**Kick-off: six-rotor survey drone with five-camera oblique pod**

Our survey customers map towns and quarries in 3D. They want one flight to give a vertical view and four side views at 45 degrees. We will build 120 aircraft a year. It is a premium product: reliable pictures come before cost.

**Flight**
- Payload 5 kg, camera pod included. Take-off mass under 25 kg, the limit of our operating class.
- 0.7 h of hover with the camera pod, at about 1,350 W from a nominal 44.4 V, which suits our chargers.
- Full thrust of 70 N per rotor, for gusts.
- Span over the turning blades at most 2.6 m.

**Cameras**
- Five of our standard cameras: body 58 x 58 x 36 mm, lens 46 mm across and 34 mm long, about 230 g each.
- Rotor vibration must be kept out of the pictures.
- The pod comes off by hand and fits one way round only.

**Field use**
- One person packs the aircraft without tools, legs and propellers fitted, into a space of 1.25 x 0.8 x 1.2 m.
- Batteries are changed without tools.
- It lands on stubble and rough tracks, so keep 250 mm free under the pod. Expect touchdowns of 2 g on one side, sometimes while drifting.
- Dew and a passing shower must not stop it. It does not fly in lasting rain.
- The operator switches motor power on and off with the aircraft closed. A broken switch lead must not stop the motors in flight.

**Our shop**
We are a small-batch maker of machined and sheet parts. We have no carbon laminating or carbon machining, and there is no budget for injection moulds.

---

**What has to be lifted, and for how long**

I plan on 15 kg with the camera pod: about 5.4 kg of batteries, 2.4 kg of pod, the rest structure and drives. By the model, a structure without carbon brings that to about 17.4 kg, and a full 5 kg payload to about 20 kg. I size strength for 20 kg.

Hover at 15 kg takes 15 x 9.81 / 6 = 24.5 N per rotor. Ideal hover power falls with propeller diameter, so I want large ones. Rotors on a regular hexagon sit as far from each other as from the centre. At 800 mm radius, 29 inch propellers (737 mm) pass each other with 63 mm to spare, and the span is 2 x 800 + 737 = 2,337 mm. With 22 inch propellers, 1,350 W would become 1,350 x 29 / 22 = 1,780 W, and 0.7 h would take 1,246 Wh.

Two 6-cell 30 Ah packs in series hold 44.4 x 30 = 1,332 Wh. The small propellers would use 94% of that; the large ones need 945 Wh, or 71%. Two packs of 2.7 kg, each with a handle, are also easier to lift out than one of 5.4 kg.

Each propeller sits directly on a 100 rpm/V outrunner. Full thrust needs 2.7 N m at 3,200 rpm. The motor gives 60 / (2π x 100) = 0.095 N m per ampere, so that is 28 A plus losses, about 31 A, against a rating of 32 A for a minute. Hover needs 2.7 x 24.5 / 70 = 0.95 N m. Two 6901 bearings carry the shaft. The controllers are limited to 3,200 rpm.

**Arms that thrust holds shut**

A span of 2.3 m has to go into 1.25 m. Arms that unplug would fit, but they leave six loose pieces, each with a power and a signal plug to join before every flight. I fold them instead, and downwards. Thrust makes 70 x 0.564 = 39.5 N m at the hinge. If the arms folded up, a latch 45 mm from the pivot would carry 39.5 / 0.045 = 880 N. Folding down, thrust presses the root's end face on the bracket: about 2 kN at a mean height of 20 mm, over some 160 mm², so 12 MPa. The latch carries only the arm's weight, a moment of 4.5 N m: 4.5 / 0.045 = 100 N, and 200 N in a touchdown of 2 g.

Bracket, root and latch are milled from 7075. The arm is a 30 x 1 mm 7075 tube. Where it leaves the root the stress is 70 x 554 / 639 = 61 MPa, and the tip rises about 6 mm. The tube is bonded and keyed at the root, and bonded and riveted at the tip sleeve.

The pivot has friction washers and disc springs, so a released arm sinks slowly instead of dropping. Four arms fold through 90 degrees. The two side arms stop at 75, short of the legs, on printed wedges. The propellers stay on, turned along their arms, and the aircraft travels on its back. It then measures about 1,122 x 660 x 1,054 mm.

**Body and legs**

Floor and deck are 2 mm 7075 plates, 50 mm apart, tied by the six arm brackets and eight pillars. Electronics lie between them. The packs lie on the deck under a hatch, which leaves the middle of the underside to the pod. The body shell carries no flight load: one thermoformed ASA skin with 1.5 degrees of draft, on a cheap tool. Small fitted pieces such as hatch frame, keepers and battery guides are sintered in nylon, which needs no tool.

Retracting legs would clear the side cameras' view, but add drives that can fail on landing. I keep fixed legs, splayed 20 degrees: 25 x 1 mm 7075 tubes on skids of 16 x 3 mm tube. At 20 kg, 2 g on one side is 392 N. Under the collar the tube sees 392 x 187 / 435 = 169 MPa. The solid 16 mm plug in the leg bracket sees 392 x 189 / 400 = 185 MPa.

**Keeping the pod still**

A motorised gimbal adds mass and drives. Five overlapping views tolerate some tilt, so vibration is the real problem. Eight silicone balls of 4 N/mm give 32 N/mm; with 2.4 kg that is √(32,000 / 2.4) / 2π = 18 Hz. At 17.4 kg the rotors hover near 2,040 rpm, 34 Hz, so about 0.4 of the once-per-turn shake passes, and about 0.08 at blade passing, 68 Hz. Two safety pins limit the travel to 3 mm up and down and catch the pod if a damper tears.

The pod hangs from a plate on four posts. Four thumb screws that stay in the pod go up through keyholes and slide into seats, so the pod hangs before they are tightened. The front pair is 72 mm apart and the rear pair 60, so it fits one way only. Inside, one bent sheet carries all five cameras and sets their angles. Dome and bowl are thermoformed.

**Power and wires**

The power board feeds six fused outlets. At full thrust each arm draws 26 A, 156 A in all. The packs give 300 A, but their plugs are rated for 110 A, and for 300 A only in peaks, so full thrust is for gusts. Hover takes 1,350 / 44.4 = 30 A at 15 kg, and 38 A at 17.4 kg. Transistors on the board switch the battery's minus lead and are held by a latch. The arming switch, under the tail, only sets or clears that latch, so a broken lead leaves the power as it was. The rail is charged through a resistor first.

Each arm's wires run inside bracket and tube. A full fold draws about 62 mm of wire. One turn of 21 mm radius, closing to 11, gives 2π x 10 = 63 mm. The pod has one cable, with a plug on its top.

**Building and servicing it**

Brackets, pillars, posts and leg brackets go on the floor first, then the electronics. The arms are bonded and wired on the bench and pinned into their forks. The prepared deck follows, with its leads bolted to the power board through a window, then the shell, screwed from below. Legs plug in with a thumb screw each. The pod is built apart and hung. Propellers go on last, once each motor has been seen to turn the right way.

For a battery change, one thumb screw and two catches free the hatch. A lanyard holds it, and the straps and plugs open by hand.

**Check against the brief**

- Payload 5 kg: to be tested. Six rotors give 420 N against 196 N at 20 kg.
- Mass under 25 kg: met on estimate, at about 20 kg with full payload; to be weighed.
- 0.7 h at 1,350 W, 44.4 V: missed in power, and the time is to be tested. Both hold on paper at 15 kg. At 17.4 kg the power rises to about 1,690 W, and 0.7 h takes 89% of the packs, a thin reserve. A full 5 kg payload will not reach 0.7 h. Floor, brackets and motor housings are already thinned: the floor is 0.8 mm between its ribs, the brackets have windows and the housing walls are 1.2 mm. They weigh only about 2 kg in all, so taking more off them will not bring the aircraft down to 15 kg. Stronger legs will add to the 17.4 kg, and each 0.5 kg takes about 70 W and 4% of the packs more. May hover take 1,690 W plus this?
- 70 N per rotor: met by calculation for tube and hinge stop, with 61 and 12 MPa against a yield of about 500 MPa; the whole arm is to be tested. Not shown for the motor: 31 A is only 3% under its limit, and the losses are estimated. The current is to be measured on the bench; if 70 N takes more than 32 A, a stronger motor is needed.
- Span 2.6 m: met, 2,337 mm.
- Views: met in number and angle, one vertical and four at 45 degrees. Leg and skid cross the views of the two side cameras that look towards the legs, by an estimated 18% each, and must be masked out when pictures are joined. This stays open: will the survey customers take masked views? If not, the legs must move out of sight or retract.
- Vibration: open, as 0.4 of the once-per-turn shake passes. The blur this leaves in one exposure must be worked out, then tested; if it is too much, softer dampers or more finely balanced propellers must follow.
- Pod removal by hand, one way round: met, by thumb screws in pairs 72 and 60 mm apart.
- Packing space, without tools: met, 1,122 x 660 x 1,054 mm in 1,250 x 800 x 1,200 mm.
- Battery change without tools: met, as hatch, straps and plugs all open by hand.
- Clearance under the pod: met, 287 mm against 250 mm, with the pod at its lowest.
- Landing at 2 g on one side: missed if the aircraft drifts and the end of one skid takes it all. The skids themselves hold. With a 1.5 mm wall they would see 392 x 306 / 227 = 528 MPa beside the foot, above the yield of 7075, about 500 MPa, and stay bent. The 3 mm wall gives 392 x 306 / 341 = 352 MPa, or √(392² + 196²) x 306 / 341 = 393 MPa if the skid also drags sideways with a friction of 0.5, and adds about 0.2 kg for the pair. With the load under the foot, tube and plug hold in a straight touchdown. If the aircraft drifts away from the loaded foot with a friction of 0.5, the plug sees 392 x 0.189 + 196 x 0.531 = 178 N m and about 440 MPa, close to the yield of 7075. On the end of a skid, 320 mm from the leg, the same touchdown bends the plug with 203 N m and twists it with 102 N m, together about 550 MPa, above the yield. The legs have no damper. These are the weakest spots, and the drifting case is to be tested. Before that, plug, leg tube and leg bracket must be made stronger, with sizes worked out for a drifting touchdown on the end of a skid.
- Dew and showers: to be tested. The hatch is sealed and the boards are lacquered, but the body is vented.
- Switching with the aircraft closed: met, as the lever stands out under the tail. The broken-lead case is to be tested.
- 120 a year without carbon work or injection moulds: met. The product is not costed.

The model below does not have the stronger legs yet. I will not release it until the legs can take the landing and the hover power, the motor current, the blur and the masked views are settled.

design.py (build123d, millimetres) builds the pieces and their assembly, and ends with product, the parts list, where each made piece names the folder of its shop programs. Its other words: bodies: what moves as one, the first standing still; joins: how the copies of a body hold; joints: a tree, each at 0 in the pose drawn; stops: copies that meet at the end of a range; springs: their two ends; cables: drawn only; order: each copy with the way it comes from, and how far; show: about six seconds of the product at work; limbs: a latch, tab or flap that bends as part of its piece; yearly: how many are made in a year; spec: the ratings, loads, sizes and flows of such a product; drives: what moves each axis; tools: tool points with their payload; balances: it walks, flies, swims or balances. Part 1 of 4:

FILE: design.py
"""Six-rotor survey drone with folding arms and a damped five-camera oblique pod."""
from functools import cache
from itertools import pairwise
from math import cos, radians, sin, sqrt, tan

from build123d import *


# ---------------------------------------------------------------- layout
R_MOTOR = 800
Z_ARM = 648
AZIMUTHS = (300, 0, 60, 120, 180, 240)  # arms 1 to 6; the odd ones turn anticlockwise from above
BLADE_ANGLES = (32, 82, -27, 35, 81, -16)
Z_FLOOR = 608
FRAME_T, THIN_PLATE = 2, 2
PLATE = 3
BAY = 50  # clear height between floor and deck
Z_BAY = Z_FLOOR + FRAME_T
Z_DECK = Z_BAY + BAY
Z_SHELF = Z_DECK + FRAME_T
BOND = 0.1  # play of a bonded seat
LEAD_IN = 0.5
PRESS = 0.02  # holes of pressed dowels are reamed so much under size
SLIP = 0.03  # those in thin walls so much over, for retaining compound
PITCH = {3: 0.5, 4: 0.7, 6: 1, 8: 1.25}  # ISO metric coarse
CLEAR = {3: 3.4, 4: 4.5, 6: 6.4, 8: 8.5}
SINK_D = 6.8  # countersink for ISO 10642 M3
TAPPING_PILOT, TAPPING_L = 2.3, 13  # for 2.9 screws in nylon

# ---------------------------------------------------------------- body shell; heights count from the floor's top
SHELL_WALL, SHELL_DRAFT = 1.3, 1.5
SHELL_H, SHELL_GAP = 128, 0.2  # it stands on its blocks, just clear of the floor
CORNER_LEG, CORNER_RUN_OUT = 2, 4  # the corners of the flats are eased for the sheet
Z_RIM = Z_BAY + SHELL_H
FLAT_R, FLAT_HALF, NOSE_H = 191, 40, 97  # the six flats between the arms
HORN_R, HORN_HALF, HORN_H = 226, 47, 72  # the horns that flank each arm
CHEEK_R, CHEEK_HALF = 223, 35
NOTCH_R, NOTCH_HALF, NOTCH_H = 191, 24, 82
RIM_POINTS = ((12, 161), (30, 158), (59, 151), (113, 126))
SIDE_FALL = 0.53  # slope of the big side facet
SIDE_NOTCH_X, SIDE_RIB = 165, (172, 25)
HOLLOW_CORNERS = ("nose_edge", "flat")
ARM_SLOT_W, ARM_SLOT_H = 44, 78
BLOCK_W, BLOCK_H, BLOCK_HALF = 8, 12, 30  # glued inside the flats to take the floor's screws
BLOCK_R = FLAT_R - SHELL_WALL - 2 * BOND - BLOCK_W / 2
VENT_W, VENT_H, VENT_X = 22, 3, 16
LAMP_D, LAMP_BEZEL, LAMP_L, LAMP_Z = 5, 7, 10, 7  # in the nose; lit while the motors have power

# ---------------------------------------------------------------- hatch; outlines are (half width, corner y, tip y)
HATCH_FOOT, HATCH_TOP = (111, 124, 157), (92, 116, 144)
HATCH_H, HATCH_EDGE, HATCH_LEDGE, SHELL_LEDGE = 11, 1.5, 10, 8.5
WINDOW_T, WINDOW_INSET, WINDOW_LAP = 1.5, 1, 5
GASKET_OUT, GASKET_IN, GASKET_T, GASKET_GROOVE, HATCH_LIFT = 4, 8, 4, 2.3, 0.5  # the hatch floats on soft foam, which it squeezes by 30%
Z_HATCH = Z_RIM + HATCH_LIFT
TAB_W, TAB_Y, TAB_T = 42, 166, 2.5
TONGUE_W, TONGUE_T, TONGUE_Y, KEEPER_Y, KEEPER_Z, BARB = 22, 2, 144.6, 145, 24, 1.8  # a catch at nose and tail
KEEPER_RAMP, KEEPER_REACH, KEEPER_GAP = 2.5, 26, 0.3
HATCH_LUG_Y, HATCH_LUG_W, HATCH_LUG_PLAY = 80, 12, 0.5  # four lugs centre it in the opening
HATCH_LOCK_Y, HATCH_LOCK_L, LOCK_SEAT_D, LOCK_SEAT_Z, LOCK_FOOT_D = 156, 10, 13, 4.5, 5.5  # a thumb screw at the tail keeps the catches from sliding free
INSERT_D, INSERT_L = 4, 4  # heat-set, M3
# A wire lanyard holds the open hatch, which is turned over and hangs on the tail's roof. The antenna's lead is tied to hatch and deck, and is longer, so that it is never pulled.
TETHER_X, TETHER_Y, TETHER_Z, TETHER_DECK_Y = 35, 138, -6, 154  # an eye on each side of the tail catch, and their places on the deck
TETHER_EYE, TETHER_SLOT = (5, 7, 14), (3.2, 2)
LANYARD_D, LANYARD_HOLE, LANYARD_STOP, LEAD_D = 1.5, 2, (5, 4), 3

# ---------------------------------------------------------------- folding joint; x and z count from its pivot
R_PIVOT, PIVOT_DROP = 236, 20
Z_PIVOT = Z_ARM - PIVOT_DROP
PIVOT_D, PIVOT_PLAY = 6, 0.03
FORK_W, FORK_GAP, CABLE_SLOT, FORK_CORNER = 42.4, 36, 22, 6.5
BRACKET_BACK, BRACKET_BASE = -58, Z_BAY - Z_PIVOT
ABUTMENT_X, TOWER_X, TOWER_Z = -30, -43.5, 50
STOP_X, BRIDGE_X, BRIDGE_Z = -8, -16, -4
RELIEF_R, NOTCH_X, CHEEK_ROUND = 3.2, -18, 5.5  # the cheeks dip to the pivot's height behind it, clear of the root's rim
CHEEK_NOSE, CHEEK_CHIN, FORK_LEAD, FORK_FLARE = 10, -6.5, 2, 0.7  # the noses are bevelled inside, to lead the root in
BOLT_XS, BOLT_HALF, BOLT_DEPTH = (-52, -18), 16, 10.2
BRACKET_WINDOW, WINDOW_BAY = (-41.5, 7, 36, 11), (-45, 7, 20, 18)  # x, z, height, width
CATCH_X, CATCH_D, CATCH_L, LATCH_X, LATCH_Z, LATCH_PIN_D = -37, 5, 40, -21, 45, 4
ROOT_D, ROOT_FRONT, ROOT_SHOULDER, ROOT_BORE, LUG_BACK, LUG_R, RIB_FILLET = 34, 10, 2, 24, -7.5, 8, 5.5
RIB_W, RIB_Z, EAR_R, EAR_GAP = 16, 40, 4.5, 8.2
# The pivot pin's square head slides in one cheek. Its nut draws the root against the other cheek, between two friction washers, whatever their thickness, and no cheek is bent.
# The disc springs press with some 1200 N: 3.4 N m against the arm's own 4.5, so that a released arm sinks, stops short and stays folded.
FRICTION_D, FRICTION_BORE, FRICTION_T = 12, 6.4, 1.5  # one is bonded under the pin's head, one in a recess of the root
FRICTION_RECESS = FRICTION_T + BOND / 2 - (FORK_GAP - ROOT_D) / 2
DISC_D, DISC_BORE, DISC_T, DISC_CONE, DISC_COUNT, PIVOT_NUT_H = 12.5, 6.2, 0.7, 0.06, 2, 7  # DIN 2093 A, nested, and pressed from a cone of 0.3
LATCH_PIN_HEAD, LATCH_PIN_GRIP, LATCH_PIN_L = (6.5, 1), 16.2, 18.5  # a headed pin that runs dry, held by an E-clip
CLIP_GROOVE, CLIP_D, CLIP_T, CLIP_PLAY = 3.2, 7, 0.6, 0.05  # DIN 6799
KEY_X, KEY_D = 4, 3  # pin that keeps the tube from rolling
LATCH_W, LATCH_SWING, HOOK_DEPTH, HOOK_NOSE, HOOK_PLAY = 8, 15, 2, -45.5, 0.15
WIRE_EASE = 1.5  # radius of the rim where the wires leave the root
PAD_W, PAD_FROM, PAD_STEP, PAD_TO, PAD_Z, PAD_T = 22, -13, -9, 2, 51, 3
SPRING_X, SPRING_D, SPRING_WIRE, SPRING_COILS, SPRING_FREE = -7, 6, 0.6, 7, 20
SPRING_SEAT_D, SPRING_LOW, SPRING_HIGH = 6.5, 36.5, 52.5
PIN_HEAD_W, PIN_HEAD_R, PIN_HEAD_T, PIN_HEAD_PLAY = 12.5, 3.2, 4.5, 0.06  # the flats keep it from turning, so that the nut stays set
PIN_L, PIN_THREAD, PIN_Y = 50, 10, -ROOT_D / 2 - FRICTION_T - BOND / 2  # M6; where its head's face lies
FOLD, FOLD_TO_LEG = 90, 75  # for transport the aircraft lies on its back, and the propellers stay on, turned along their arms
WEDGE_W, WEDGE_ZS = 22, (-5.5, -17)  # stops the heels of the two side arms short of the legs

# ---------------------------------------------------------------- arm and motor housing; x and z count from rotor axis and arm axis
ARM_D, TUBE_WALL, ARM_L = 30, 1, 540
ARM_START = ABUTMENT_X + ROOT_SHOULDER
RIVET_AT, RIVET_HOLE = 25, 3.1  # from the tube's tip
HOUSING_D, HOUSING_H, HOUSING_WALL, HOUSING_TOP, HOUSING_EDGE = 101, 34, 1.2, 2, 1
HOUSING_FLAT, ARM_BOSS_X, ARM_BOSS_W, POCKET_CORNER = -47.5, -32, 30, 4.2
SLEEVE_D, SLEEVE_L, SPIGOT_D, SPIGOT_BORE, SPIGOT_KEY_X = 32, 60, 24, 20, -39
SLEEVE_FLARE = 8  # it blends into the housing over this length
SLEEVE_SEAT = R_PIVOT + ARM_START + ARM_L - (R_MOTOR + HOUSING_FLAT - SLEEVE_L)
COVER_D, COVER_T, COVER_FLAT, COVER_SCREW_R, LOBE_R = HOUSING_D - 2 * HOUSING_WALL, 1.5, -45.5, 44, 3.5
AIR_R, AIR_D, AIR_ANGLES = 32, 12, (0, 45, 135, 225, 315)  # the first also passes the phase leads
ESC_SIZE, ESC_EAR_Y, ESC_EAR_T, ESC_SHELF = (36, 52, 14), 37, 2, 7

# ---------------------------------------------------------------- motor, hub and propeller
MOTOR_D, MOTOR_H, STATOR_D, STATOR_BORE, STACK, SLOTS, POLES = 87, 35, 81, 56, 15, 36, 42
MOTOR_PCD, MOTOR_SPIGOT_D, MOTOR_SPIGOT_H, MOTOR_THREAD = 40, 30, 2, 7.5  # 4 x M4
SHAFT_D, BEARING_D, BEARING_W, BEARING_ZS = 12, 24, 6, (1, 22)  # two 6901
HUB_PCD, HUB_THREAD, PILOT_D, PILOT_H = 23, 7.5, 10, 12  # 8 x M3: four hold the seat, four clamp the propeller
BELL_BOSS_D, BELL_BOSS_H = 31, 2.5  # the cooling air leaves round this boss, under the seat
HUB_D, SEAT_T, CAP_T = 68, 3, 2
HUB_L, HUB_W, HUB_H = 56, 38, 23.5
HUB_POST_D, HUB_POST_L, HUB_POST_STUD, HUB_POST_X, HUB_POST_PLAY = 7, 25, 5, 12, 0.2  # they line up the holes of propeller and cap, and pass the cap freely
HUB_POST_Y = (HUB_W + HUB_POST_D) / 2 + HUB_POST_PLAY
HUB_BOLT_L = 35
HUB_WINDOW_X, HUB_WINDOW_D, CAP_WINDOW_D = 23, 12, 7
# radius, chord, thickness, blade angle and height of the 29 x 9.5 inch blade
BLADE = ((14, 35, 21, 2, 0), (44, 42, 15, 24, 0), (78, 59, 10, 25, 0), (118, 70, 7.5, 19, 0), (165, 69, 6, 14, 0.5),
         (215, 61, 4.5, 11, 0.5), (265, 51, 3.5, 9, 0), (310, 40, 2.5, 8, -0.5), (345, 28, 1.8, 7, -1.5), (368, 14, 1.2, 6, -2.5))
AEROFOIL = ((1, 0.04), (0.8, 0.27), (0.55, 0.46), (0.3, 0.5), (0.1, 0.33), (0, 0), (0.1, -0.33), (0.3, -0.5), (0.55, -0.4), (0.8, -0.2), (1, -0.04))

# ---------------------------------------------------------------- legs; lengths run up the leg from the skid's axis
SKID_X, Z_SKID, SKID_D, SKID_L, SKID_CAP_D, SKID_CAP_L = 343, 10, 16, 640, 20, 10
SPLAY, LEG_L, LEG_D, SKID_WALL = 20, 554, 25, 3
FOOT_D, FOOT_END, FOOT_SEAT, FOOT_L, EYE_NECK = 28, 10, 14, 90, -3  # it runs at full width past the skid's axis, and ends in a closed eye
COLLAR_H, PLUG_SPIGOT_L, PLUG_BORE, PLUG_D, PLUG_L, LOCK_AT = 6, 40, 18, 16, 32, 14
LEG_KEY_D, LEG_KEY_AT, LEG_KEY_PLAY, LEG_SLOT_DEPTH = 5, 28, 0.06, 7  # a slot in the plug's end rides on a cross pin, which takes the leg's twist
LEG_TUBE_L = LEG_L - COLLAR_H - FOOT_SEAT
SEAT_X, SEAT_Z = SKID_X - LEG_L * sin(radians(SPLAY)), Z_SKID + LEG_L * cos(radians(SPLAY))
NECK_W, SEAT_HALF, NECK_L, NECK_X = 22, 12, 44, 119
FLANGE_T, FLANGE_W, FLANGE_END, LEG_BOLT_X = 5, 44, 225, 128  # it takes all four screws of the side arm's bracket, which share the leg's moment
FLANGE_WAIST, WAIST_XS = 24, (135, 177)
LEG_WINDOW, LEG_WINDOW_R = ((141, 584), (170, 595), (141, 595)), 6.2  # x and z of its three corners
ANTENNA_X, ANTENNA_Z, ANTENNA_SIZE = 127, 540, (16, 22, 55)

# ---------------------------------------------------------------- inside the body
PILLAR_D, DECK_R, DECK_NECK = 8, 190, 176  # the deck lifts past the hooks of the latches
FLOOR_POCKET, FLOOR_RIB, POCKET_FROM, POCKET_TO, MIDDLE_POCKET_R = 1.2, 24, 84, 174, 60  # the floor is thinner between its six ribs
DECK_WINDOWS = ((0, 0, 88, 132), (84, 0, 44, 92), (-84, 0, 44, 92), (36, 131, 44, 30), (-36, 131, 44, 30), (0, 92, 76, 20), (0, -102, 76, 32))  # x, y, width, length
SWITCH_AT, SWITCH_HOLE, SWITCH_BUSH, SWITCH_THROW = (0, 181), 6.2, 9, 12  # the lever points down from the tail, well under the propellers
PACK, PACK_GAP, PACK_PAD = (90, 210, 68), 6, (180, 24, 4)
PACK_ROOM, LINER_SQUEEZE, LINER_H = 3, 1, 15  # foam fills the room round the packs, which may be 2 over or under size
STRAP_Y, STRAP_W, STRAP_T = 78, 20, 1.5
HANDLE_L, HANDLE_RISE, HANDLE_TAB = 124, 10, 12  # each pack's webbing handle, between the straps
GUIDE_T, GUIDE_H, GUIDE_L, GUIDE_SCREW, BOSS_D, BOSS_H = 2.5, 18, 14, (78, 114), 8, 12
BAY_X, BAY_Y = PACK[0] + PACK_GAP / 2 + PACK_ROOM, PACK[1] / 2 + PACK_ROOM
QS8_AT, QS8_BODY, QS8_PITCH, QS8_SCREWS, QS8_H, QS8_CUP = (34, -134), (32, 14), 18, 42, 16, 4
GNSS_Y, GNSS, GNSS_HOLE = 35, (60, 60, 9), (0, 128)  # under the hatch's window, between the straps, 5 above the packs and far from their leads
BOARD_T, BOARD_LIFT = 1.6, 10
POWER_BOARD_R, POWER_BOARD_NOSE, POWER_SCREW_R, POWER_SCREW_ANGLES = 68, 72, 68, (30, 150, 210, 330)
XT60_BODY, XT60_R = (18, 15.5, 8.4), 54  # length, width, height; its back
TERMINALS = {"plus": (9.5, -57), "minus": (-9.5, -29)}  # the plus lead is too short to reach the minus terminal
TERMINAL_D, TERMINAL_H, TERMINAL_SPIGOT, TERMINAL_HOLE = 14, 7, 8.2, 8.4  # M6
LUG_HOLE, LUG_B, LUG_T, LUG_L, LUG_TUBE, LUG_INNER, LUG_BARREL = 6.4, 11, 2, 26, 6.8, 4.8, 9  # ring terminal 10 mm2: hole, palm, length and crimp tube
LUG_WASHER = (6.4, 11, 0.5)  # DIN 137 A, pressed flat
XT60_PITCH, XT60_PIN, PIN_INSET = 7.2, 2.7, 2.5  # holes of the sockets' pins
FOAM_PAD = (36, 24, 2)
COMPUTER, COMPUTER_Y = (84, 44, 16), 122
RADIO, RADIO_R = (46, 30, 14), 135
SENSOR_Y, SENSOR, SENSOR_EYE = -150, (12, 22, 30), 19  # it hangs under the deck, and lifts off with the link that runs through it
UMBILICAL, UMBILICAL_D, TIE_DROP = (56, -69), 4, 36  # the pod's cable is tied to a hanger post
GROMMET_HOLE, GROMMET_BORE, GROMMET_D, GROMMET_FLANGE = 12, 8, 16, 2
POWER_PORTS = {"computer": (0, 46), "backup": (43, 22), "pod": (38, -22), "switch": (-45, 28), "sensor": (-39, -22), "lamp": (-41, -10)}  # JST GH sockets; the switch's is a sealed JWPF
SIGNAL_R, SIGNAL_SIDE, PORT_H, SEALED_PORT_H = 57, 16, 4.3, 12
# Each arm's wires lie side by side. They are tied to the deck, and hang from there in a loop; a full fold draws 62 out of it, which leaves a radius of 11.
WIRE_D, WIRE_LANE, WIRE_TIE_R, LOOP_AT, LOOP_R, LOOP_SHIFT = 3.5, 2.8, 118, 152, 21, 4.6
TIE_W, TIE_T, TIE_HOLE = 2.5, 1, 3
TIE_HALF = WIRE_LANE + WIRE_D / 2

# ---------------------------------------------------------------- pod mount
HANGER_HALF, HANGER_D, HANGER_L, HANGER_PLATE = 54, 7, 78, 122
HANGER_FOOT_D, HANGER_FOOT_H = 12, 5  # the collar at each post's lower end
STUD_L, HANGER_THREAD = 20, 10.5  # a steel M4 stud joins each post to its pillar
TOMMY_D = 2  # cross hole by which a post is tightened
Z_HANGER = Z_FLOOR - HANGER_L - FRAME_T
# The pod's thumb screws stay in it. Their heads go up through keyholes, the pod is slid forward and hangs by their collars in shallow seats, and then they are tightened.
PAYLOAD_NOSE, PAYLOAD_TAIL, PAYLOAD_GAP = (36, -43), (30, 32), 12  # the pairs differ, so that it goes on one way only
KEYHOLE_D, KEYHOLE_L, KEYHOLE_SEAT_D, KEYHOLE_SEAT = 13, 14, 6.2, 1
Z_UPPER = Z_HANGER - PAYLOAD_GAP - THIN_PLATE
DAMPER_R, DAMPER_COUNT, DAMPER_D, DAMPER_H, DAMPER_NECK, DAMPER_LIP, DAMPER_LOBE = 84, 8, 20, 20, 8, 13, 11
Z_LOWER = Z_UPPER - DAMPER_H - THIN_PLATE
PLATE_EYE, LOWER_EYE = 64, (64, 76, 20)
END_WINDOW, SIDE_WINDOW, DRIVER_NOTCH = (60, 48, 28), (69, 40, 12), 20  # distance from the middle, length, width; a driver reaches the pod's posts through the notches
SAFETY_X, SAFETY_D, SAFETY_COLLAR, SAFETY_WASHER, SAFETY_THREAD, POD_TRAVEL = 46, 8, (20, 2), (4.3, 20, 1.2), 8.5, 3
SAFETY_HOLE = 13  # leaves the pod 2.5 each way sideways
POD_POST_L = 30

# ---------------------------------------------------------------- pod; heights count from the middle of its band
DOME_H, POD_WALL = 87, 1.7
Z_POD = Z_LOWER - POD_POST_L - DOME_H
BAND_D, BAND_BORE, BAND_T, BAND_GAP = 334, 320, 6, 5
DOME_R, DOME_CENTRE, DOME_EDGE, DOME_SEAM_Z, DOME_STEP = 166, -14, 5, 56, 0.8  # a slice of a sphere, stepped in at its seam
BOWL_R, BOWL_H, BOWL_ROUND = 165, 85, 86
POD_YAW = -15
BOWL_POST_D, BOWL_POST_L, BOWL_POST_THREAD, DIMPLE_D, DIMPLE_DRAFT = 7, 65, 8, 12, 50
PANEL_AT, PANEL_LEAN = (0, -126, 35), 12  # middle of its lower edge
PANEL_LINE = ((60, 0), (61, 20), (33, 43))
RECESS_FLOOR, RECESS_MOUTH, RECESS_DEPTH = ((65, -2), (78, 34), (36, 45)), ((72, -8), (135, 42), (44, 41)), 36
RECESS_LINE, RECESS_CORNER, FASCIA_LAP = ((68, 33), (81, 68), (38, 79)), 5.5, 4  # the dome's opening, seen from the front
PANEL_T, DISPLAY, DISPLAY_Z, BUTTON_Z, BUTTON_D = 2, (96, 16), 11, 33, 12
BEZEL_W, BEZEL_H, PANEL_SCREW_X = 2.5, 1, 24  # the rim round the panel, and a screw on each side of the button
PORT_Z, PORT, PORT_CORNER, PORT_Y, DATA_Z = 19, (26, 22), 3.2, -157, 25
SILL_H, SILL_T = 9, 3  # the step in the lower part of that recess
PLUG_Y, PLUG_THREAD, PLUG_ENGAGED, PLUG_H = -58, 16, 6, 21  # umbilical connector, M16 x 1; it comes off under the damper plate
DOME_SCREWS = ((112, 0), (80, 55), (-80, 55), (-112, 0), (-80, -55), (80, -55), (30, -95), (-30, -95))
Z_TOP_PLATE = DOME_H - POD_WALL - PLATE
CARRIER_Z, CARRIER_T, CARRIER_BEND, CARRIER_RADIUS = -3, 3, 36, 3
FLAP_W, FLAP_L, CAMERA_AT, TILT = 36, 54, 32, 45
ROD_HALF, ROD_D, ROD_THREAD = 42, 8, 10
ROD_L = Z_TOP_PLATE - CARRIER_Z - CARRIER_T
CAMERA, LENS_D, LENS_L, CAMERA_SCREWS, CAMERA_THREAD = (58, 58, 36), 46, 34, (28, 22), 6
CARRIER_VENT = 12  # airs the back of the vertical camera
CAMERA_SOCKET_Y, PLUG_WINDOW = 23, (17, 10)  # JST GH and USB-C in its back, beside the flap; the carrier's middle has a window for each plug
SCALLOP_R, SCALLOP_RISE, SCALLOP_Z = 92, 17, -77  # four troughs cross under the bowl; their crowns meet at this height
NADIR_PORT_D, OBLIQUE_PORT_D, OBLIQUE_PORT_R = 52, 60, 121
TRIGGER_BOARD, TRIGGER_SCREW_HALF = 72, 31
CAMERA_PORTS = ((-16, 29), (29, 0), (0, 29), (-29, 0), (0, -29))  # JST GH sockets, seen from above
TRIGGER_PORTS = {"link": (16, -29), "display": (-16, -29), "button": (-29, -16), "data": (29, -16)}
USB_X, USB_HUB, USB_SCREW_Y, USB_THREAD, USB_PITCH = 84, (36, 68, 12), 26, 6, 9  # it hangs under the top plate, with seven sockets in a row

# ---------------------------------------------------------------- blind rivet 3 x 6
BLIND_RIVET_D = 3  # body diameter
BLIND_RIVET_GRIP = 2.2  # sleeve and tube
BLIND_RIVET_HEAD = 6.3  # head diameter
BLIND_RIVET_RIM = 0.45  # thickness of the head's rim, over the sheet
BLIND_RIVET_CROWN = 1.3  # height of the head over the sheet
BLIND_RIVET_SINK = 0.0  # depth of the 120 degree countersink, 0 for a dome head
BLIND_RIVET_BULB = 4.3  # diameter of the set blind end
BLIND_RIVET_MANDREL = 2  # mandrel diameter

LOW = (Align.CENTER, Align.CENTER, Align.MIN)
HIGH = (Align.CENTER, Align.CENTER, Align.MAX)


def polar(azimuth, radius, across=0, z=0):
    """A point so far out along an azimuth, and so far to its left."""
    return Vector(radius, across, z).rotate(Axis.Z, azimuth)


def corners(half_x, half_y=None):
    return [(i * half_x, j * (half_y or half_x)) for i, j in ((1, 1), (-1, 1), (-1, -1), (1, -1))]


def both_sides(half):
    """A symmetric outline from the points of its +x side."""
    return [*half, *[(-x, y) for x, y in reversed(half)]]


def tapped_hole(d, depth):
    """A blind thread at each current location, with the tap drill running on under it."""
    Cylinder(d / 2, depth, align=HIGH, mode=Mode.SUBTRACT)
    Cylinder((d - PITCH[d]) / 2, depth + 2 * PITCH[d], align=HIGH, mode=Mode.SUBTRACT)


def at_points(sketch, points):
    return [v for v in sketch.vertices() if any((Vector(v) - Vector(p)).length < 0.01 for p in points)]


BRACKET_BOLTS = [polar(a, R_PIVOT + x, s * BOLT_HALF) for a in AZIMUTHS for x in BOLT_XS for s in (1, -1)]
DECK_BOLTS = [polar(a, R_PIVOT + BOLT_XS[0], s * BOLT_HALF) for a in AZIMUTHS for s in (1, -1)]
PILLARS = corners(HANGER_HALF) + corners(LEG_BOLT_X, BOLT_HALF)
LEG_BOLTS = [p for x in (LEG_BOLT_X, R_PIVOT + BOLT_XS[0], R_PIVOT + BOLT_XS[1]) for p in corners(x, BOLT_HALF)]
BLOCKS = [Rot(0, 0, a + 30) * Pos(BLOCK_R, s * BLOCK_HALF) for a in AZIMUTHS for s in (1, -1)]
SHELL_SCREWS = [block.position for block in BLOCKS]
POWER_SCREWS = [polar(a, POWER_SCREW_R) for a in POWER_SCREW_ANGLES]
QS8_PLACES = [(s * QS8_AT[0], QS8_AT[1]) for s in (1, -1)]
QS8_BOLTS = [(x + s * QS8_SCREWS / 2, y) for x, y in QS8_PLACES for s in (1, -1)]
TIE_HOLES = [polar(a, WIRE_TIE_R, s * (TIE_HALF + TIE_T / 2) - LOOP_SHIFT) for a in AZIMUTHS for s in (1, -1)]
LEAD_TIE_HOLES = [(s * (TETHER_EYE[0] + TIE_T) / 2 - TETHER_X, TETHER_DECK_Y) for s in (1, -1)]
PAYLOAD_SCREWS = [(s * x, y) for x, y in (PAYLOAD_NOSE, PAYLOAD_TAIL) for s in (1, -1)]
DAMPERS = [polar((k + 0.5) * 360 / DAMPER_COUNT, DAMPER_R) for k in range(DAMPER_COUNT)]
SAFETY_PINS = [(SAFETY_X, 0), (-SAFETY_X, 0)]
SIGNAL_PORTS = [polar(a, SIGNAL_R, SIGNAL_SIDE * (1 if cos(radians(a)) > 0 else -1)) for a in AZIMUTHS]
RODS = [polar(POD_YAW, x, y) for x, y in corners(ROD_HALF)]
TRIGGER_SCREWS = [polar(POD_YAW, x, y) for x, y in corners(TRIGGER_SCREW_HALF)]
OBLIQUE_PORTS = [polar(POD_YAW + 90 * k, OBLIQUE_PORT_R) for k in range(4)]
Z_DIMPLE = CARRIER_Z - BOWL_POST_L - POD_WALL
COVER_SCREWS = [polar(45 + 90 * k, COVER_SCREW_R) for k in range(4)]
MOTOR_SCREWS = [polar(45 + 90 * k, MOTOR_PCD / 2) for k in range(4)]
HUB_SCREWS = [polar(45 + 90 * k, HUB_PCD / 2) for k in range(4)]
HUB_BOLTS = [polar(90 * k, HUB_PCD / 2) for k in range(4)]
PANEL_SCREWS = [(s * PANEL_SCREW_X, BUTTON_Z) for s in (1, -1)]
USB_SCREWS = [Vector(USB_X, s * USB_SCREW_Y) for s in (1, -1)]
PANEL_PLANE = Plane(PANEL_AT, x_dir=(1, 0, 0), z_dir=(0, -cos(radians(PANEL_LEAN)), sin(radians(PANEL_LEAN))))
FLAP_ROOT = Vector(CARRIER_BEND + (CARRIER_RADIUS + CARRIER_T) * sin(radians(TILT)), 0, CARRIER_Z + (CARRIER_RADIUS + CARRIER_T) * (1 - cos(radians(TILT))))
OBLIQUE = Pos(FLAP_ROOT) * Rot(0, -TILT, 0) * Pos(CAMERA_AT, 0, 0)  # a camera's back on its flap; it looks along -z
CAMERA_SEATS = [Pos(0, 0, CARRIER_Z), *[Rot(0, 0, 90 * k) * OBLIQUE for k in range(4)]]


# ================================================================ body
def shell_plan():
    """Feet of the walls' corners in the front right quarter, and the way each moves when both its walls move in by 1."""
    front = AZIMUTHS[0]
    feet = {"nose": Vector(0, -FLAT_R), "nose_edge": Vector(FLAT_HALF, -FLAT_R),
            "horn_a": polar(front, HORN_R, -HORN_HALF), "cheek_a": polar(front, CHEEK_R, -CHEEK_HALF), "notch_a": polar(front, NOTCH_R, -NOTCH_HALF),
            "notch_b": polar(front, NOTCH_R, NOTCH_HALF), "cheek_b": polar(front, CHEEK_R, CHEEK_HALF), "horn_b": polar(front, HORN_R, HORN_HALF),
            "flat_a": polar(-30, FLAT_R, -FLAT_HALF), "flat_b": polar(-30, FLAT_R, FLAT_HALF),
            "horn_c": Vector(HORN_R, -HORN_HALF), "cheek_c": Vector(CHEEK_R, -CHEEK_HALF), "notch_c": Vector(NOTCH_R, -NOTCH_HALF), "notch_mid": Vector(NOTCH_R, 0)}
    walls = [Vector(0, 0, 1).cross(b - a).normalized() for a, b in pairwise(feet.values())]
    return {name: (foot, (a + b) / (1 + a.dot(b))) for (name, foot), (a, b) in zip(feet.items(), pairwise([walls[0], *walls, walls[-1]]))}


def on_corner(name, z):
    foot, inward = shell_plan()[name]
    return foot + inward * z * tan(radians(SHELL_DRAFT)) + Vector(0, 0, z)


def shell_roof():
    """Corner points and facets of the roof's front right quarter."""
    def side(x, y):
        return Vector(x, y, SHELL_H - SIDE_FALL * (x - RIM_POINTS[-1][0]))

    def under_facet(name, a, b, c):
        foot, rise, normal = on_corner(name, 0), on_corner(name, 1) - on_corner(name, 0), (p[b] - p[a]).cross(p[c] - p[a])
        return foot + rise * ((p[a] - foot).dot(normal) / rise.dot(normal))

    p = {f"rim{k}": Vector(x, -y, SHELL_H) for k, (x, y) in enumerate(RIM_POINTS)}
    p.update(top=Vector(0, 0, SHELL_H), rim_nose=Vector(0, -RIM_POINTS[0][1], SHELL_H), rim_side=side(RIM_POINTS[-1][0], 0),
             rib=side(SIDE_RIB[0], -SIDE_RIB[1]), apex=side(SIDE_NOTCH_X, 0))
    for kind, height in (("nose", NOSE_H), ("horn", HORN_H), ("notch", NOTCH_H)):
        p.update({name: on_corner(name, height) for name in shell_plan() if name.startswith(kind)})
    for name, *facet in map(str.split, ("flat_a rim3 rim_side apex", "flat_b rim3 rim_side apex", "cheek_a rim1 rim2 horn_a", "cheek_b rim3 flat_a horn_b", "cheek_c flat_b rib horn_c")):
        p[name] = under_facet(name, *facet)
    roof = ("top rim_nose rim0 rim1 rim2 rim3 rim_side", "rim0 rim_nose nose nose_edge", "rim0 nose_edge rim1", "rim1 nose_edge horn_a",
            "rim1 horn_a cheek_a rim2", "rim2 cheek_a notch_a", "rim2 notch_a rim3", "rim3 notch_a notch_b", "rim3 notch_b cheek_b",
            "rim3 cheek_b horn_b flat_a", "rim3 flat_a flat_b rib apex rim_side", "flat_b horn_c cheek_c rib", "rib cheek_c notch_c", "rib notch_c apex", "apex notch_c notch_mid")
    return p, [(f[0], a, b) for f in map(str.split, roof) for a, b in pairwise(f[1:])]


@cache
def shell_body(below=0):
    """The faceted body as one solid; its walls may run on below the floor."""
    p, roof = shell_roof()
    facets = [[p[name] for name in facet] for facet in roof]

    def wall_end(name, toward):
        """The end of a wall, from the eaves down."""
        if not name.startswith(HOLLOW_CORNERS):
            return [p[name], on_corner(name, -below)]
        leg = (on_corner(toward, 0) - on_corner(name, 0)).normalized() * CORNER_LEG
        return [p[name], on_corner(name, p[name].Z - CORNER_RUN_OUT) + leg, on_corner(name, -below) + leg]

    ends = [(wall_end(a, b), wall_end(b, a)) for a, b in pairwise(shell_plan())]
    facets += [left + right[::-1] for left, right in ends]
    for (_, left), (right, _) in pairwise(ends):
        if len(left) > 2:
            facets += [[left[0], left[1], right[1]], [left[1], left[2], right[2], right[1]]]
    feet = list(dict.fromkeys(end[-1] for pair in ends for end in pair))
    facets.append([Vector(0, 0, -below), *feet[::-1]])
    faces = [Face(Wire.make_polygon([(i * v.X, j * v.Y, v.Z) for v in facet][::i * j])) for i, j in corners(1) for facet in facets]
    return Solid(Shell(faces)).fix().clean()


def hatch_outline(sizes, inset=0, z=0, radius=3):
    half, corner, tip = sizes
    with BuildSketch(Plane.XY.offset(z)) as outline:
        with BuildLine():
            for s in (1, -1):
                ThreePointArc((s * half, s * corner), (0, s * tip), (-s * half, s * corner))
                Line((s * half, -corner), (s * half, corner))
        make_face()
        if inset:
            offset(amount=-inset, kind=Kind.INTERSECTION)
        fillet(outline.vertices(), radius)
    return outline.sketch


def hatch_opening():
    return hatch_outline(HATCH_FOOT, SHELL_LEDGE, SHELL_H, radius=12)


def make_body_shell():
    with BuildPart() as shell:
        add(shell_body(below=-SHELL_GAP))
        add(offset(shell_body(below=5), -SHELL_WALL, mode=Mode.PRIVATE), mode=Mode.SUBTRACT)
        extrude(hatch_opening(), -2 * SHELL_WALL, mode=Mode.SUBTRACT)
        with PolarLocations(NOTCH_R, len(AZIMUTHS)):
            Box(16, ARM_SLOT_W, 2 * ARM_SLOT_H, mode=Mode.SUBTRACT)
        with Locations(*corners(VENT_X, FLAT_R)):
            Box(VENT_W, 4 * SHELL_WALL, 2 * VENT_H, mode=Mode.SUBTRACT)
        with Locations((0, -FLAT_R, LAMP_Z)):
            Cylinder((LAMP_D + BOND) / 2, 4 * SHELL_WALL, rotation=(90, 0, 0), mode=Mode.SUBTRACT)
        with Locations((0, HATCH_LOCK_Y, SHELL_H)):
            Cylinder(CLEAR[3] / 2, 4 * SHELL_WALL, mode=Mode.SUBTRACT)
    return shell.part


def make_shell_block():
    half = BLOCK_W / 2
    with BuildPart() as block:
        with BuildSketch(Plane.XZ):
            Polygon((-half, 0), (half, 0), (half - BLOCK_H * tan(radians(SHELL_DRAFT)), BLOCK_H), (-half, BLOCK_H), align=None)
        extrude(amount=half, both=True)
        Hole(TAPPING_PILOT / 2)
    return block.part


def make_hatch_keeper():
    """Glued under rim and roof; heights count from the rim. The hatch's barb rides down the ramp and catches under the foot."""
    top, edge = -SHELL_WALL - BOND, Vector(0, -RIM_POINTS[0][1], 0)
    fall = on_corner("nose", NOSE_H) - Vector(0, 0, SHELL_H) - edge
    roof = Plane(edge, z_dir=Vector(1, 0, 0).cross(fall))
    with BuildPart() as keeper:
        with BuildSketch(Plane.YZ):
            Polygon((-KEEPER_Y, -KEEPER_Z), (-KEEPER_Y, 2 - KEEPER_Z), (-KEEPER_Y - KEEPER_RAMP, top), (-KEEPER_Y - KEEPER_REACH, top), (-KEEPER_Y - KEEPER_REACH, 8 - KEEPER_Z),
                    (-KEEPER_Y - 4, -KEEPER_Z), align=None)
        extrude(amount=RIM_POINTS[0][0], both=True)
        split(bisect_by=roof.offset(SHELL_WALL + KEEPER_GAP))
        chamfer(keeper.edges().filter_by(Axis.X).group_by(Axis.Z)[-1].sort_by(Axis.Y)[0], 2)  # clears the formed corner
        with Locations((0, -HATCH_LOCK_Y, top)):  # the tail's keeper takes the insert of the hatch's lock
            Hole(INSERT_D / 2, INSERT_L + 2)
    return keeper.part


def make_hatch_frame():
    barb, foot, side = -KEEPER_Y - BARB, -KEEPER_Z - HATCH_LIFT, HATCH_FOOT[0] - SHELL_LEDGE - HATCH_LUG_PLAY
    with BuildPart() as frame:
        extrude(hatch_outline(HATCH_FOOT), HATCH_EDGE)
        loft([hatch_outline(HATCH_FOOT, z=HATCH_EDGE), hatch_outline(HATCH_TOP, z=HATCH_H)], ruled=True)
        loft([hatch_outline(HATCH_FOOT, HATCH_LEDGE), hatch_outline(HATCH_FOOT, HATCH_LEDGE, 4), hatch_outline(HATCH_TOP, WINDOW_LAP, 7.5)], ruled=True, mode=Mode.SUBTRACT)
        extrude(hatch_outline(HATCH_TOP, WINDOW_INSET + WINDOW_LAP), HATCH_H, mode=Mode.SUBTRACT)
        extrude(hatch_outline(HATCH_TOP, WINDOW_INSET, HATCH_H), -WINDOW_T, mode=Mode.SUBTRACT)
        extrude(hatch_outline(HATCH_FOOT, GASKET_OUT) - hatch_outline(HATCH_FOOT, GASKET_IN), GASKET_GROOVE, mode=Mode.SUBTRACT)
        with BuildSketch():  # finger tab
            with Locations((0, 5 - TAB_Y + 0.8)):
                RectangleRounded(TAB_W, 11.6, 2)
        extrude(amount=TAB_T)
        with BuildSketch(Plane.YZ):  # springy tongues with their barbs
            Polygon((-TONGUE_Y - 3, 6), (-TONGUE_Y - 3, 0), (-TONGUE_Y - 0.8, 0), (-TONGUE_Y, -1.5), (-TONGUE_Y, foot), (barb, foot), (barb, foot - 1.2), (0.8 - TONGUE_Y, foot - 6),
                    (TONGUE_T - TONGUE_Y, foot - 6), (TONGUE_T - TONGUE_Y, 7), align=None)
            mirror(about=Plane.YZ)
        extrude(amount=TONGUE_W / 2, both=True)
        with BuildSketch(Plane.XZ.offset(HATCH_LUG_Y), Plane.XZ.offset(-HATCH_LUG_Y)):  # lugs
            Polygon((side - 2.5, 5), (side - 2.5, -5), (side - 1.5, -5), (side, -2.5), (side, 5), align=None)
            mirror(about=Plane.YZ)
        extrude(amount=HATCH_LUG_W / 2, both=True)
        with Locations((TETHER_X, TETHER_Y, TETHER_Z), (-TETHER_X, TETHER_Y, TETHER_Z)):  # eyes of the lanyard and of the lead's tie
            Box(*TETHER_EYE, align=LOW)
            with Locations((0, 0, FRAME_T)):
                Box(TETHER_EYE[0], *TETHER_SLOT, align=LOW, mode=Mode.SUBTRACT)
        with BuildSketch():  # seat of the lock, with a foot that stands on the shell
            with Locations((0, HATCH_LOCK_Y)):
                Circle(LOCK_SEAT_D / 2)
            add(hatch_outline(HATCH_FOOT, GASKET_OUT - 1), mode=Mode.SUBTRACT)
        extrude(amount=LOCK_SEAT_Z)
        with Locations((0, HATCH_LOCK_Y)):
            Cylinder(LOCK_FOOT_D / 2, HATCH_LIFT, align=HIGH)
        with Locations((0, HATCH_LOCK_Y, LOCK_SEAT_Z)):
            Cylinder(LOCK_SEAT_D / 2, HATCH_H, align=LOW, mode=Mode.SUBTRACT)
            Hole(CLEAR[3] / 2)
    return frame.part


def make_hatch_window():
    """Phenolic laminate, which the satellite signals pass."""
    with BuildPart() as window:
        extrude(hatch_outline(HATCH_TOP, WINDOW_INSET + 0.3), WINDOW_T)
    return window.part


def make_hatch_gasket():
    """Extra soft EPDM sponge, ASTM D1056 2A0: it presses with some 30 N. It keeps rain off the packs; the body itself is vented, not sealed."""
    with BuildPart() as gasket:
        extrude(hatch_outline(HATCH_FOOT, GASKET_OUT + 0.4) - hatch_outline(HATCH_FOOT, GASKET_IN - 0.4), GASKET_T)
    return gasket.part


def floor_pocket():
    with BuildSketch() as pocket:
        Polygon(*[(r, s * (r * tan(radians(30)) - FLOOR_RIB / cos(radians(30)))) for r, s in ((POCKET_FROM, -1), (POCKET_TO, -1), (POCKET_TO, 1), (POCKET_FROM, 1))], align=None)
        fillet(pocket.vertices(), 8)
    return pocket.sketch


def make_floor():
    outline = []
    for a in sorted(AZIMUTHS):
        outline += [polar(a, HORN_R, -HORN_HALF), polar(a, HORN_R, HORN_HALF)]
        if (a + 30) % 180 != 90:  # at nose and tail the floor runs straight across as a lip
            outline += [polar(a + 30, FLAT_R, -FLAT_HALF), polar(a + 30, FLAT_R, FLAT_HALF)]
    with BuildPart() as floor:
        with BuildSketch() as plan:
            Polygon(*outline, align=None)
            fillet(plan.vertices(), 4)
            with Locations(*BRACKET_BOLTS, *PILLARS):
                Circle(CLEAR[4] / 2, mode=Mode.SUBTRACT)
            with Locations(*SHELL_SCREWS, *POWER_SCREWS):
                Circle(CLEAR[3] / 2, mode=Mode.SUBTRACT)
            with Locations((ANTENNA_X, 0), (-ANTENNA_X, 0)):
                Circle(CLEAR[8] / 2, mode=Mode.SUBTRACT)
            with Locations(SWITCH_AT):
                Circle(SWITCH_HOLE / 2, mode=Mode.SUBTRACT)
            with Locations(UMBILICAL):
                Circle(GROMMET_HOLE / 2, mode=Mode.SUBTRACT)
            with GridLocations(14, 0, 5, 1):  # air for the power board
                SlotOverall(60, 7, rotation=90, mode=Mode.SUBTRACT)
        extrude(amount=FRAME_T)
        with BuildSketch(Plane.XY.offset(FRAME_T)):
            Circle(MIDDLE_POCKET_R)
            with PolarLocations(0, len(AZIMUTHS), 30):
                add(floor_pocket())
        extrude(amount=-FLOOR_POCKET, mode=Mode.SUBTRACT)
    return floor.part


def make_deck():
    outline = [polar(a, r, s * FORK_W / 2) for a in sorted(AZIMUTHS) for r, s in ((DECK_NECK, -1), (DECK_R, -1), (DECK_R, 1), (DECK_NECK, 1))]
    with BuildPart() as deck:
        with BuildSketch() as plan:
            Polygon(*outline, align=None)
            fillet(plan.vertices(), 3.5)
            with Locations(*DECK_BOLTS, *PILLARS):
                Circle(CLEAR[4] / 2, mode=Mode.SUBTRACT)
            with Locations(*corners(*GUIDE_SCREW), *QS8_BOLTS):
                Circle(CLEAR[3] / 2, mode=Mode.SUBTRACT)
            with Locations(*TIE_HOLES, *LEAD_TIE_HOLES):
                Circle(TIE_HOLE / 2, mode=Mode.SUBTRACT)
            with Locations((TETHER_X, TETHER_DECK_Y)):
                Circle(LANYARD_HOLE / 2, mode=Mode.SUBTRACT)
            with Locations(GNSS_HOLE):
                Circle(GROMMET_HOLE / 2, mode=Mode.SUBTRACT)
            with Locations(*QS8_PLACES):
                RectangleRounded(QS8_BODY[0] + 1, QS8_BODY[1] + 1, 2.5, mode=Mode.SUBTRACT)
            with Locations(*corners(PACK[0] + PACK_GAP / 2 + 1.5, STRAP_Y)):
                SlotOverall(STRAP_W + 6, 5, rotation=90, mode=Mode.SUBTRACT)
            for x, y, width, length in DECK_WINDOWS:  # the rim runs unbroken round them; a driver reaches the main terminals through the middle one
                with Locations((x, y)):
                    RectangleRounded(width, length, 9, mode=Mode.SUBTRACT)
        extrude(amount=FRAME_T)
    return deck.part


def make_battery_guide():
    with BuildPart() as guide:
        with BuildSketch():
            Polygon(*both_sides([(BAY_X, BAY_Y), (BAY_X, BAY_Y - GUIDE_L), (BAY_X + GUIDE_T, BAY_Y - GUIDE_L), (BAY_X + GUIDE_T, BAY_Y + GUIDE_T)]), align=None)
        extrude(amount=GUIDE_H)
        with Locations(*corners(*GUIDE_SCREW)[:2]):
            Cylinder(BOSS_D / 2, BOSS_H, align=LOW)
            Cylinder(TAPPING_PILOT / 2, BOSS_H, align=LOW, mode=Mode.SUBTRACT)
    return guide.part


def make_battery_liner():
    """Closed-cell EPDM sponge, glued into the guide; its middle prong parts the two packs."""
    prong, thick, tip = PACK_GAP / 2 + LINER_SQUEEZE, PACK_ROOM + LINER_SQUEEZE, BAY_Y - GUIDE_L
    with BuildPart() as liner:
        with BuildSketch():
            Polygon(*both_sides([(prong, tip), (prong, BAY_Y - thick), (BAY_X - thick, BAY_Y - thick), (BAY_X - thick, tip), (BAY_X, tip), (BAY_X, BAY_Y)]), align=None)
        extrude(amount=LINER_H)
    return liner.part


def flat_pad(length, width, thickness):
    with BuildPart() as pad:
        with BuildSketch():
            RectangleRounded(length, width, 3)
        extrude(amount=thickness)
    return pad.part


def make_battery_pad():
    return flat_pad(*PACK_PAD)


def make_foam_pad():
    return flat_pad(*FOAM_PAD)


def make_power_board():
    with BuildPart() as board:
        with BuildSketch():
            RegularPolygon(POWER_BOARD_R, 6, major_radius=False, rotation=30)
            Rectangle(3 * POWER_BOARD_R, 2 * POWER_BOARD_NOSE, mode=Mode.INTERSECT)
            with Locations(*POWER_SCREWS):
                Circle(1.6, mode=Mode.SUBTRACT)
            with Locations(*[polar(a, XT60_R + PIN_INSET, s * XT60_PITCH / 2) for a in AZIMUTHS for s in (1, -1)]):
                Circle(XT60_PIN / 2, mode=Mode.SUBTRACT)
            with Locations(*TERMINALS.values()):
                Circle(TERMINAL_HOLE / 2, mode=Mode.SUBTRACT)
        extrude(amount=BOARD_T)
    return board.part

def make_main_terminal():
    """Soldered into the power board; a battery lead's lug is bolted on its top, metal to metal."""
    with BuildPart() as terminal:
        Cylinder(TERMINAL_D / 2, TERMINAL_H, align=LOW)
        Cylinder(TERMINAL_SPIGOT / 2, BOARD_T + 1, align=HIGH)
        chamfer(terminal.edges().group_by(Axis.Z)[0], 0.3)
        Hole(6 / 2)  # M6
    return terminal.part


# ================================================================ folding joint
def between_cheeks(back):
    """The outline of the gap from above; it flares at the noses."""
    half = FORK_GAP / 2
    side = [(back, half), (CHEEK_NOSE - FORK_LEAD, half), (CHEEK_NOSE + FORK_LEAD, half + 2 * FORK_FLARE), (CHEEK_NOSE + 14, half + 2 * FORK_FLARE)]
    return [*[(x, -y) for x, y in side], *side[::-1]]


def fork_gap():
    with BuildSketch(Plane.XY.offset(BRIDGE_Z)) as gap:
        Polygon(*between_cheeks(ABUTMENT_X), align=None)
        fillet(gap.vertices().group_by(Axis.X)[0], FORK_CORNER)
    return gap.sketch


def heel_gap():
    """The root's heel meets the back of this gap; its corners are relieved."""
    with BuildSketch(Plane.XY.offset(BRACKET_BASE)) as gap:
        Polygon(*between_cheeks(STOP_X), align=None)
        with Locations((STOP_X, 0)), GridLocations(0, FORK_GAP - 2 * RELIEF_R, 1, 2):
            Circle(RELIEF_R)
    return gap.sketch


def pin_head(plane, play=0):
    with BuildSketch(plane) as head:
        RectangleRounded(PIN_HEAD_W + play, PIN_HEAD_W + play, PIN_HEAD_R + play / 2)
    return head.sketch


def make_arm_bracket():
    deck, cheek = Z_DECK - Z_PIVOT, [(CHEEK_NOSE, CHEEK_CHIN), (CHEEK_NOSE, 10), (STOP_X, 18), (NOTCH_X, 0), (ABUTMENT_X, 0)]
    with BuildPart() as bracket:
        with BuildSketch(Plane.XZ) as side:
            Polygon((BRACKET_BACK, BRACKET_BASE), (STOP_X, BRACKET_BASE), *cheek, (ABUTMENT_X, TOWER_Z), (BRACKET_BACK, TOWER_Z), align=None)
            fillet(at_points(side, cheek), CHEEK_ROUND)
            fillet(at_points(side, [(ABUTMENT_X, TOWER_Z)]), 3)
            with Locations(BRACKET_WINDOW[:2]):
                SlotOverall(*BRACKET_WINDOW[2:], rotation=90, mode=Mode.SUBTRACT)
            with Locations(WINDOW_BAY[:2]):
                RectangleRounded(*WINDOW_BAY[2:], CHEEK_ROUND, rotation=90, mode=Mode.SUBTRACT)
            Circle(PIVOT_D / 2, mode=Mode.SUBTRACT)  # H7
            with Locations((CATCH_X, LATCH_Z)):
                Circle((CATCH_D + SLIP) / 2, mode=Mode.SUBTRACT)
        extrude(amount=FORK_W / 2, both=True)
        with Locations((TOWER_X, 0, deck)):  # seat of the deck
            Box(30, 2 * FORK_W, 30, align=(Align.MAX, Align.CENTER, Align.MIN), mode=Mode.SUBTRACT)
        extrude(fork_gap(), 70, mode=Mode.SUBTRACT)
        extrude(heel_gap(), BRIDGE_Z - BRACKET_BASE, mode=Mode.SUBTRACT)
        extrude(pin_head(Plane.XZ, PIN_HEAD_PLAY), FORK_W / 2, mode=Mode.SUBTRACT)
        with BuildSketch(Plane.XY.offset(BRACKET_BASE)):  # way of the arm's wires
            with Locations((BRIDGE_X, 0)):
                RectangleRounded(60, CABLE_SLOT, FORK_CORNER, align=(Align.MAX, Align.CENTER))
        extrude(amount=70, mode=Mode.SUBTRACT)
        with Locations((0, 0, BRIDGE_Z)):
            Box(120, CABLE_SLOT, 70, align=(Align.MAX, Align.CENTER, Align.MIN), mode=Mode.SUBTRACT)
        with Locations(*[Location((x, s * BOLT_HALF, BRACKET_BASE), (180, 0, 0)) for x in BOLT_XS for s in (1, -1)], *[Pos(BOLT_XS[0], s * BOLT_HALF, deck) for s in (1, -1)]):
            tapped_hole(4, BOLT_DEPTH)
    return bracket.part


def make_arm_root():
    back, bore = Plane.YZ.offset(ABUTMENT_X), Plane.YZ.offset(ROOT_FRONT).shift_origin((ROOT_FRONT, 0, PIVOT_DROP))
    with BuildPart() as root:
        with BuildSketch(back) as section:
            with Locations((0, PIVOT_DROP)):
                Circle(ROOT_D / 2)
                Rectangle(RIB_W, LATCH_Z + EAR_R - PIVOT_DROP, align=(Align.CENTER, Align.MIN))
            fillet([v for v in section.vertices() if abs(abs(v.X) - RIB_W / 2) < 0.01 and v.Y < RIB_Z], RIB_FILLET)
        extrude(amount=ROOT_FRONT - ABUTMENT_X)
        with BuildSketch(Plane.XZ) as lug:
            Polygon((LUG_BACK, PIVOT_DROP), (LUG_BACK, STOP_X), (ROOT_FRONT, STOP_X), (ROOT_FRONT, PIVOT_DROP), align=None)  # its heel ends the fold
            fillet(at_points(lug, [(LUG_BACK, STOP_X)]), LUG_R)
        extrude(amount=ROOT_D / 2, both=True)
        with BuildSketch(Plane.XZ) as over_rib:  # leaves the two ears of the latch
            with Locations((0, RIB_Z)):
                Rectangle(100, 30, align=(Align.CENTER, Align.MIN))
            with Locations((LATCH_X, LATCH_Z)):
                SlotCenterPoint((0, -10), (0, 0), 2 * EAR_R, mode=Mode.SUBTRACT)
            fillet(at_points(over_rib, [(LATCH_X + s * EAR_R, RIB_Z) for s in (1, -1)]), 3.2)
        extrude(amount=ROOT_D, both=True, mode=Mode.SUBTRACT)
        with Locations((0, 0, RIB_Z)):
            Box(100, EAR_GAP, 30, align=LOW, mode=Mode.SUBTRACT)
        with Locations(bore):
            Cylinder((ARM_D + BOND) / 2, ROOT_FRONT - ARM_START, align=HIGH, mode=Mode.SUBTRACT)
            Cylinder(ROOT_BORE / 2, ROOT_FRONT - ABUTMENT_X, align=HIGH, mode=Mode.SUBTRACT)
            Cone((ARM_D + BOND) / 2, (ARM_D + BOND) / 2 + LEAD_IN, LEAD_IN, align=HIGH, mode=Mode.SUBTRACT)
        fillet(root.faces().sort_by(Axis.X)[0].inner_wires()[0].edges(), WIRE_EASE)
        with Locations(Plane.XZ):
            Cylinder(PIVOT_D / 2, ROOT_D, mode=Mode.SUBTRACT)  # H7
            with Locations((LATCH_X, LATCH_Z)):
                Cylinder((LATCH_PIN_D + SLIP) / 2, ROOT_D, mode=Mode.SUBTRACT)
        with Locations(Plane.XZ.offset(-ROOT_D / 2)):
            Cylinder((FRICTION_D + BOND) / 2, FRICTION_RECESS, align=LOW, mode=Mode.SUBTRACT)
        with Locations((SPRING_X, 0, SPRING_LOW)):
            Cylinder(SPRING_SEAT_D / 2, RIB_Z - SPRING_LOW, align=LOW, mode=Mode.SUBTRACT)
        with Locations((KEY_X, 0, RIB_Z)):
            Cylinder((KEY_D - PRESS) / 2, 10, align=HIGH, mode=Mode.SUBTRACT)
    return root.part


def make_arm_latch():
    face, over = CATCH_X - CATCH_D / 2 - HOOK_PLAY, LATCH_Z + CATCH_D / 2 + 0.3  # the hook's face, and its throat over the catch pin
    heel = Vector(6, RIB_Z - LATCH_Z).rotate(Axis.Z, LATCH_SWING) + Vector(LATCH_X, LATCH_Z)  # lands on the rib when the pad is pressed
    rest, top = LATCH_X - 6, PAD_Z + PAD_T
    with BuildPart() as latch:
        with BuildSketch(Plane.XZ) as side:
            Polygon((HOOK_NOSE, over + 1), (face - 1, LATCH_Z - HOOK_DEPTH), (face, LATCH_Z - HOOK_DEPTH), (face, over), (CATCH_X + 5, over), (rest - 2, RIB_Z), (rest, RIB_Z),
                    (LATCH_X, RIB_Z + 1.2), heel, (PAD_FROM, PAD_Z), (PAD_TO, PAD_Z), (PAD_TO, top), (HOOK_NOSE, top), align=None)
            fillet(at_points(side, [(face, over), (CATCH_X + 5, over), (PAD_FROM, PAD_Z)]), 1.6)
            fillet(at_points(side, [(PAD_TO, top), (HOOK_NOSE, top)]), 1.5)
            with Locations((LATCH_X, LATCH_Z)):
                Circle(LATCH_PIN_D / 2 + 0.025, mode=Mode.SUBTRACT)
        extrude(amount=PAD_W / 2, both=True)
        with Locations(*[(PAD_STEP, s * (LATCH_W + PAD_W) / 2, LATCH_Z) for s in (1, -1)]):  # narrow between the ears, wide at the thumb pad
            Box(60, PAD_W, 30, align=(Align.MAX, Align.CENTER, Align.CENTER), mode=Mode.SUBTRACT)
        with Locations((SPRING_X, 0, SPRING_HIGH)):
            Cylinder(SPRING_SEAT_D / 2, SPRING_HIGH - PAD_Z, align=HIGH, mode=Mode.SUBTRACT)
    return latch.part


def make_latch_spring():
    with BuildPart() as spring:
        with BuildSketch():
            Circle(SPRING_D / 2)
            Circle(SPRING_D / 2 - SPRING_WIRE, mode=Mode.SUBTRACT)
        extrude(amount=SPRING_HIGH - SPRING_LOW)
    return spring.part


def make_pivot_pin():
    """Turned from cold-drawn bar; its thread lies wholly outside the fork."""
    with BuildPart() as pin:
        extrude(pin_head(Plane.XY), -PIN_HEAD_T)
        Cylinder((PIVOT_D - PIVOT_PLAY) / 2, PIN_L, align=LOW)
        chamfer(pin.edges().group_by(Axis.Z)[-1], LEAD_IN)
    return pin.part


def make_fold_stop():
    """Its slope meets the flat of the root's heel."""
    slope = [((STOP_X - z * cos(radians(FOLD_TO_LEG))) / sin(radians(FOLD_TO_LEG)), z) for z in WEDGE_ZS]
    with BuildPart() as stop:
        with BuildSketch(Plane.XZ):
            Polygon(*[(STOP_X, z) for z in WEDGE_ZS], *slope[::-1], align=None)
        extrude(amount=WEDGE_W / 2, both=True)
    return stop.part


# ================================================================ arm
def make_arm_tube():
    with BuildPart() as tube:
        with BuildSketch(Plane.YZ):
            Circle(ARM_D / 2)
            Circle(ARM_D / 2 - TUBE_WALL, mode=Mode.SUBTRACT)
        extrude(amount=ARM_L)
        with Locations((KEY_X - ARM_START, 0, 0)):
            Cylinder(KEY_D / 2, ARM_D, align=LOW, mode=Mode.SUBTRACT)
        with Locations((ARM_L - RIVET_AT, 0, 0)):
            Cylinder(RIVET_HOLE / 2, ARM_D, align=HIGH, mode=Mode.SUBTRACT)
    return tube.part


def make_tip_sleeve():
    """Along z, with its shoulder at 0; +x is up on the aircraft."""
    spigot, seat = ARM_BOSS_X - HOUSING_FLAT, SLEEVE_SEAT - SLEEVE_L
    with BuildPart() as sleeve:
        Cylinder(SLEEVE_D / 2, SLEEVE_L, align=HIGH)
        Cone(SLEEVE_D / 2, HOUSING_H / 2, SLEEVE_FLARE, align=HIGH)
        Cylinder((SPIGOT_D - BOND) / 2, spigot, align=LOW)
        chamfer(sleeve.edges().group_by(Axis.Z)[-1], LEAD_IN)
        with Locations((0, 0, seat)):
            Cylinder((ARM_D + BOND) / 2, SLEEVE_SEAT, align=HIGH, mode=Mode.SUBTRACT)
        chamfer(sleeve.edges().group_by(Axis.Z)[0].sort_by(SortBy.RADIUS)[0], 0.3)
        Cylinder(SPIGOT_BORE / 2, 3 * SLEEVE_L, mode=Mode.SUBTRACT)
        with Locations(Location((0, 0, SPIGOT_KEY_X - HOUSING_FLAT), (0, 90, 0))):
            Cylinder(KEY_D / 2, SLEEVE_D, align=LOW, mode=Mode.SUBTRACT)
        with Locations(Location((0, 0, seat - RIVET_AT), (0, -90, 0))):
            Cylinder(RIVET_HOLE / 2, SLEEVE_D, align=LOW, mode=Mode.SUBTRACT)
    return sleeve.part


def cover_outline(inset=0, z=0):
    with BuildSketch(Plane.XY.offset(z)) as outline:
        with Locations(Rot(0, 0, 180)):
            Circle(COVER_D / 2 - inset)
        split(bisect_by=Plane.YZ.offset(COVER_FLAT + inset))
        fillet(outline.vertices().group_by(Axis.X)[0], 6)
    return outline.sketch


def housing_pocket(z, shelves):
    inner = HOUSING_D / 2 - HOUSING_WALL
    with BuildSketch(Plane.XY.offset(z)) as pocket:
        with Locations(Rot(0, 0, 180)):
            Circle(inner)
        with Locations((ARM_BOSS_X, 0)):
            RectangleRounded(40, ARM_BOSS_W, 3, align=(Align.MAX, Align.CENTER), mode=Mode.SUBTRACT)
        with PolarLocations(COVER_SCREW_R + 10, 4, 45):
            SlotCenterToCenter(20, 2 * LOBE_R, mode=Mode.SUBTRACT)
        if shelves:
            with PolarLocations(ESC_EAR_Y + 10, 2, 90):
                SlotCenterToCenter(20, 2 * LOBE_R, mode=Mode.SUBTRACT)
        fillet([v for v in pocket.vertices() if abs(Vector(v).length - inner) < 0.01], POCKET_CORNER)
    return pocket.sketch
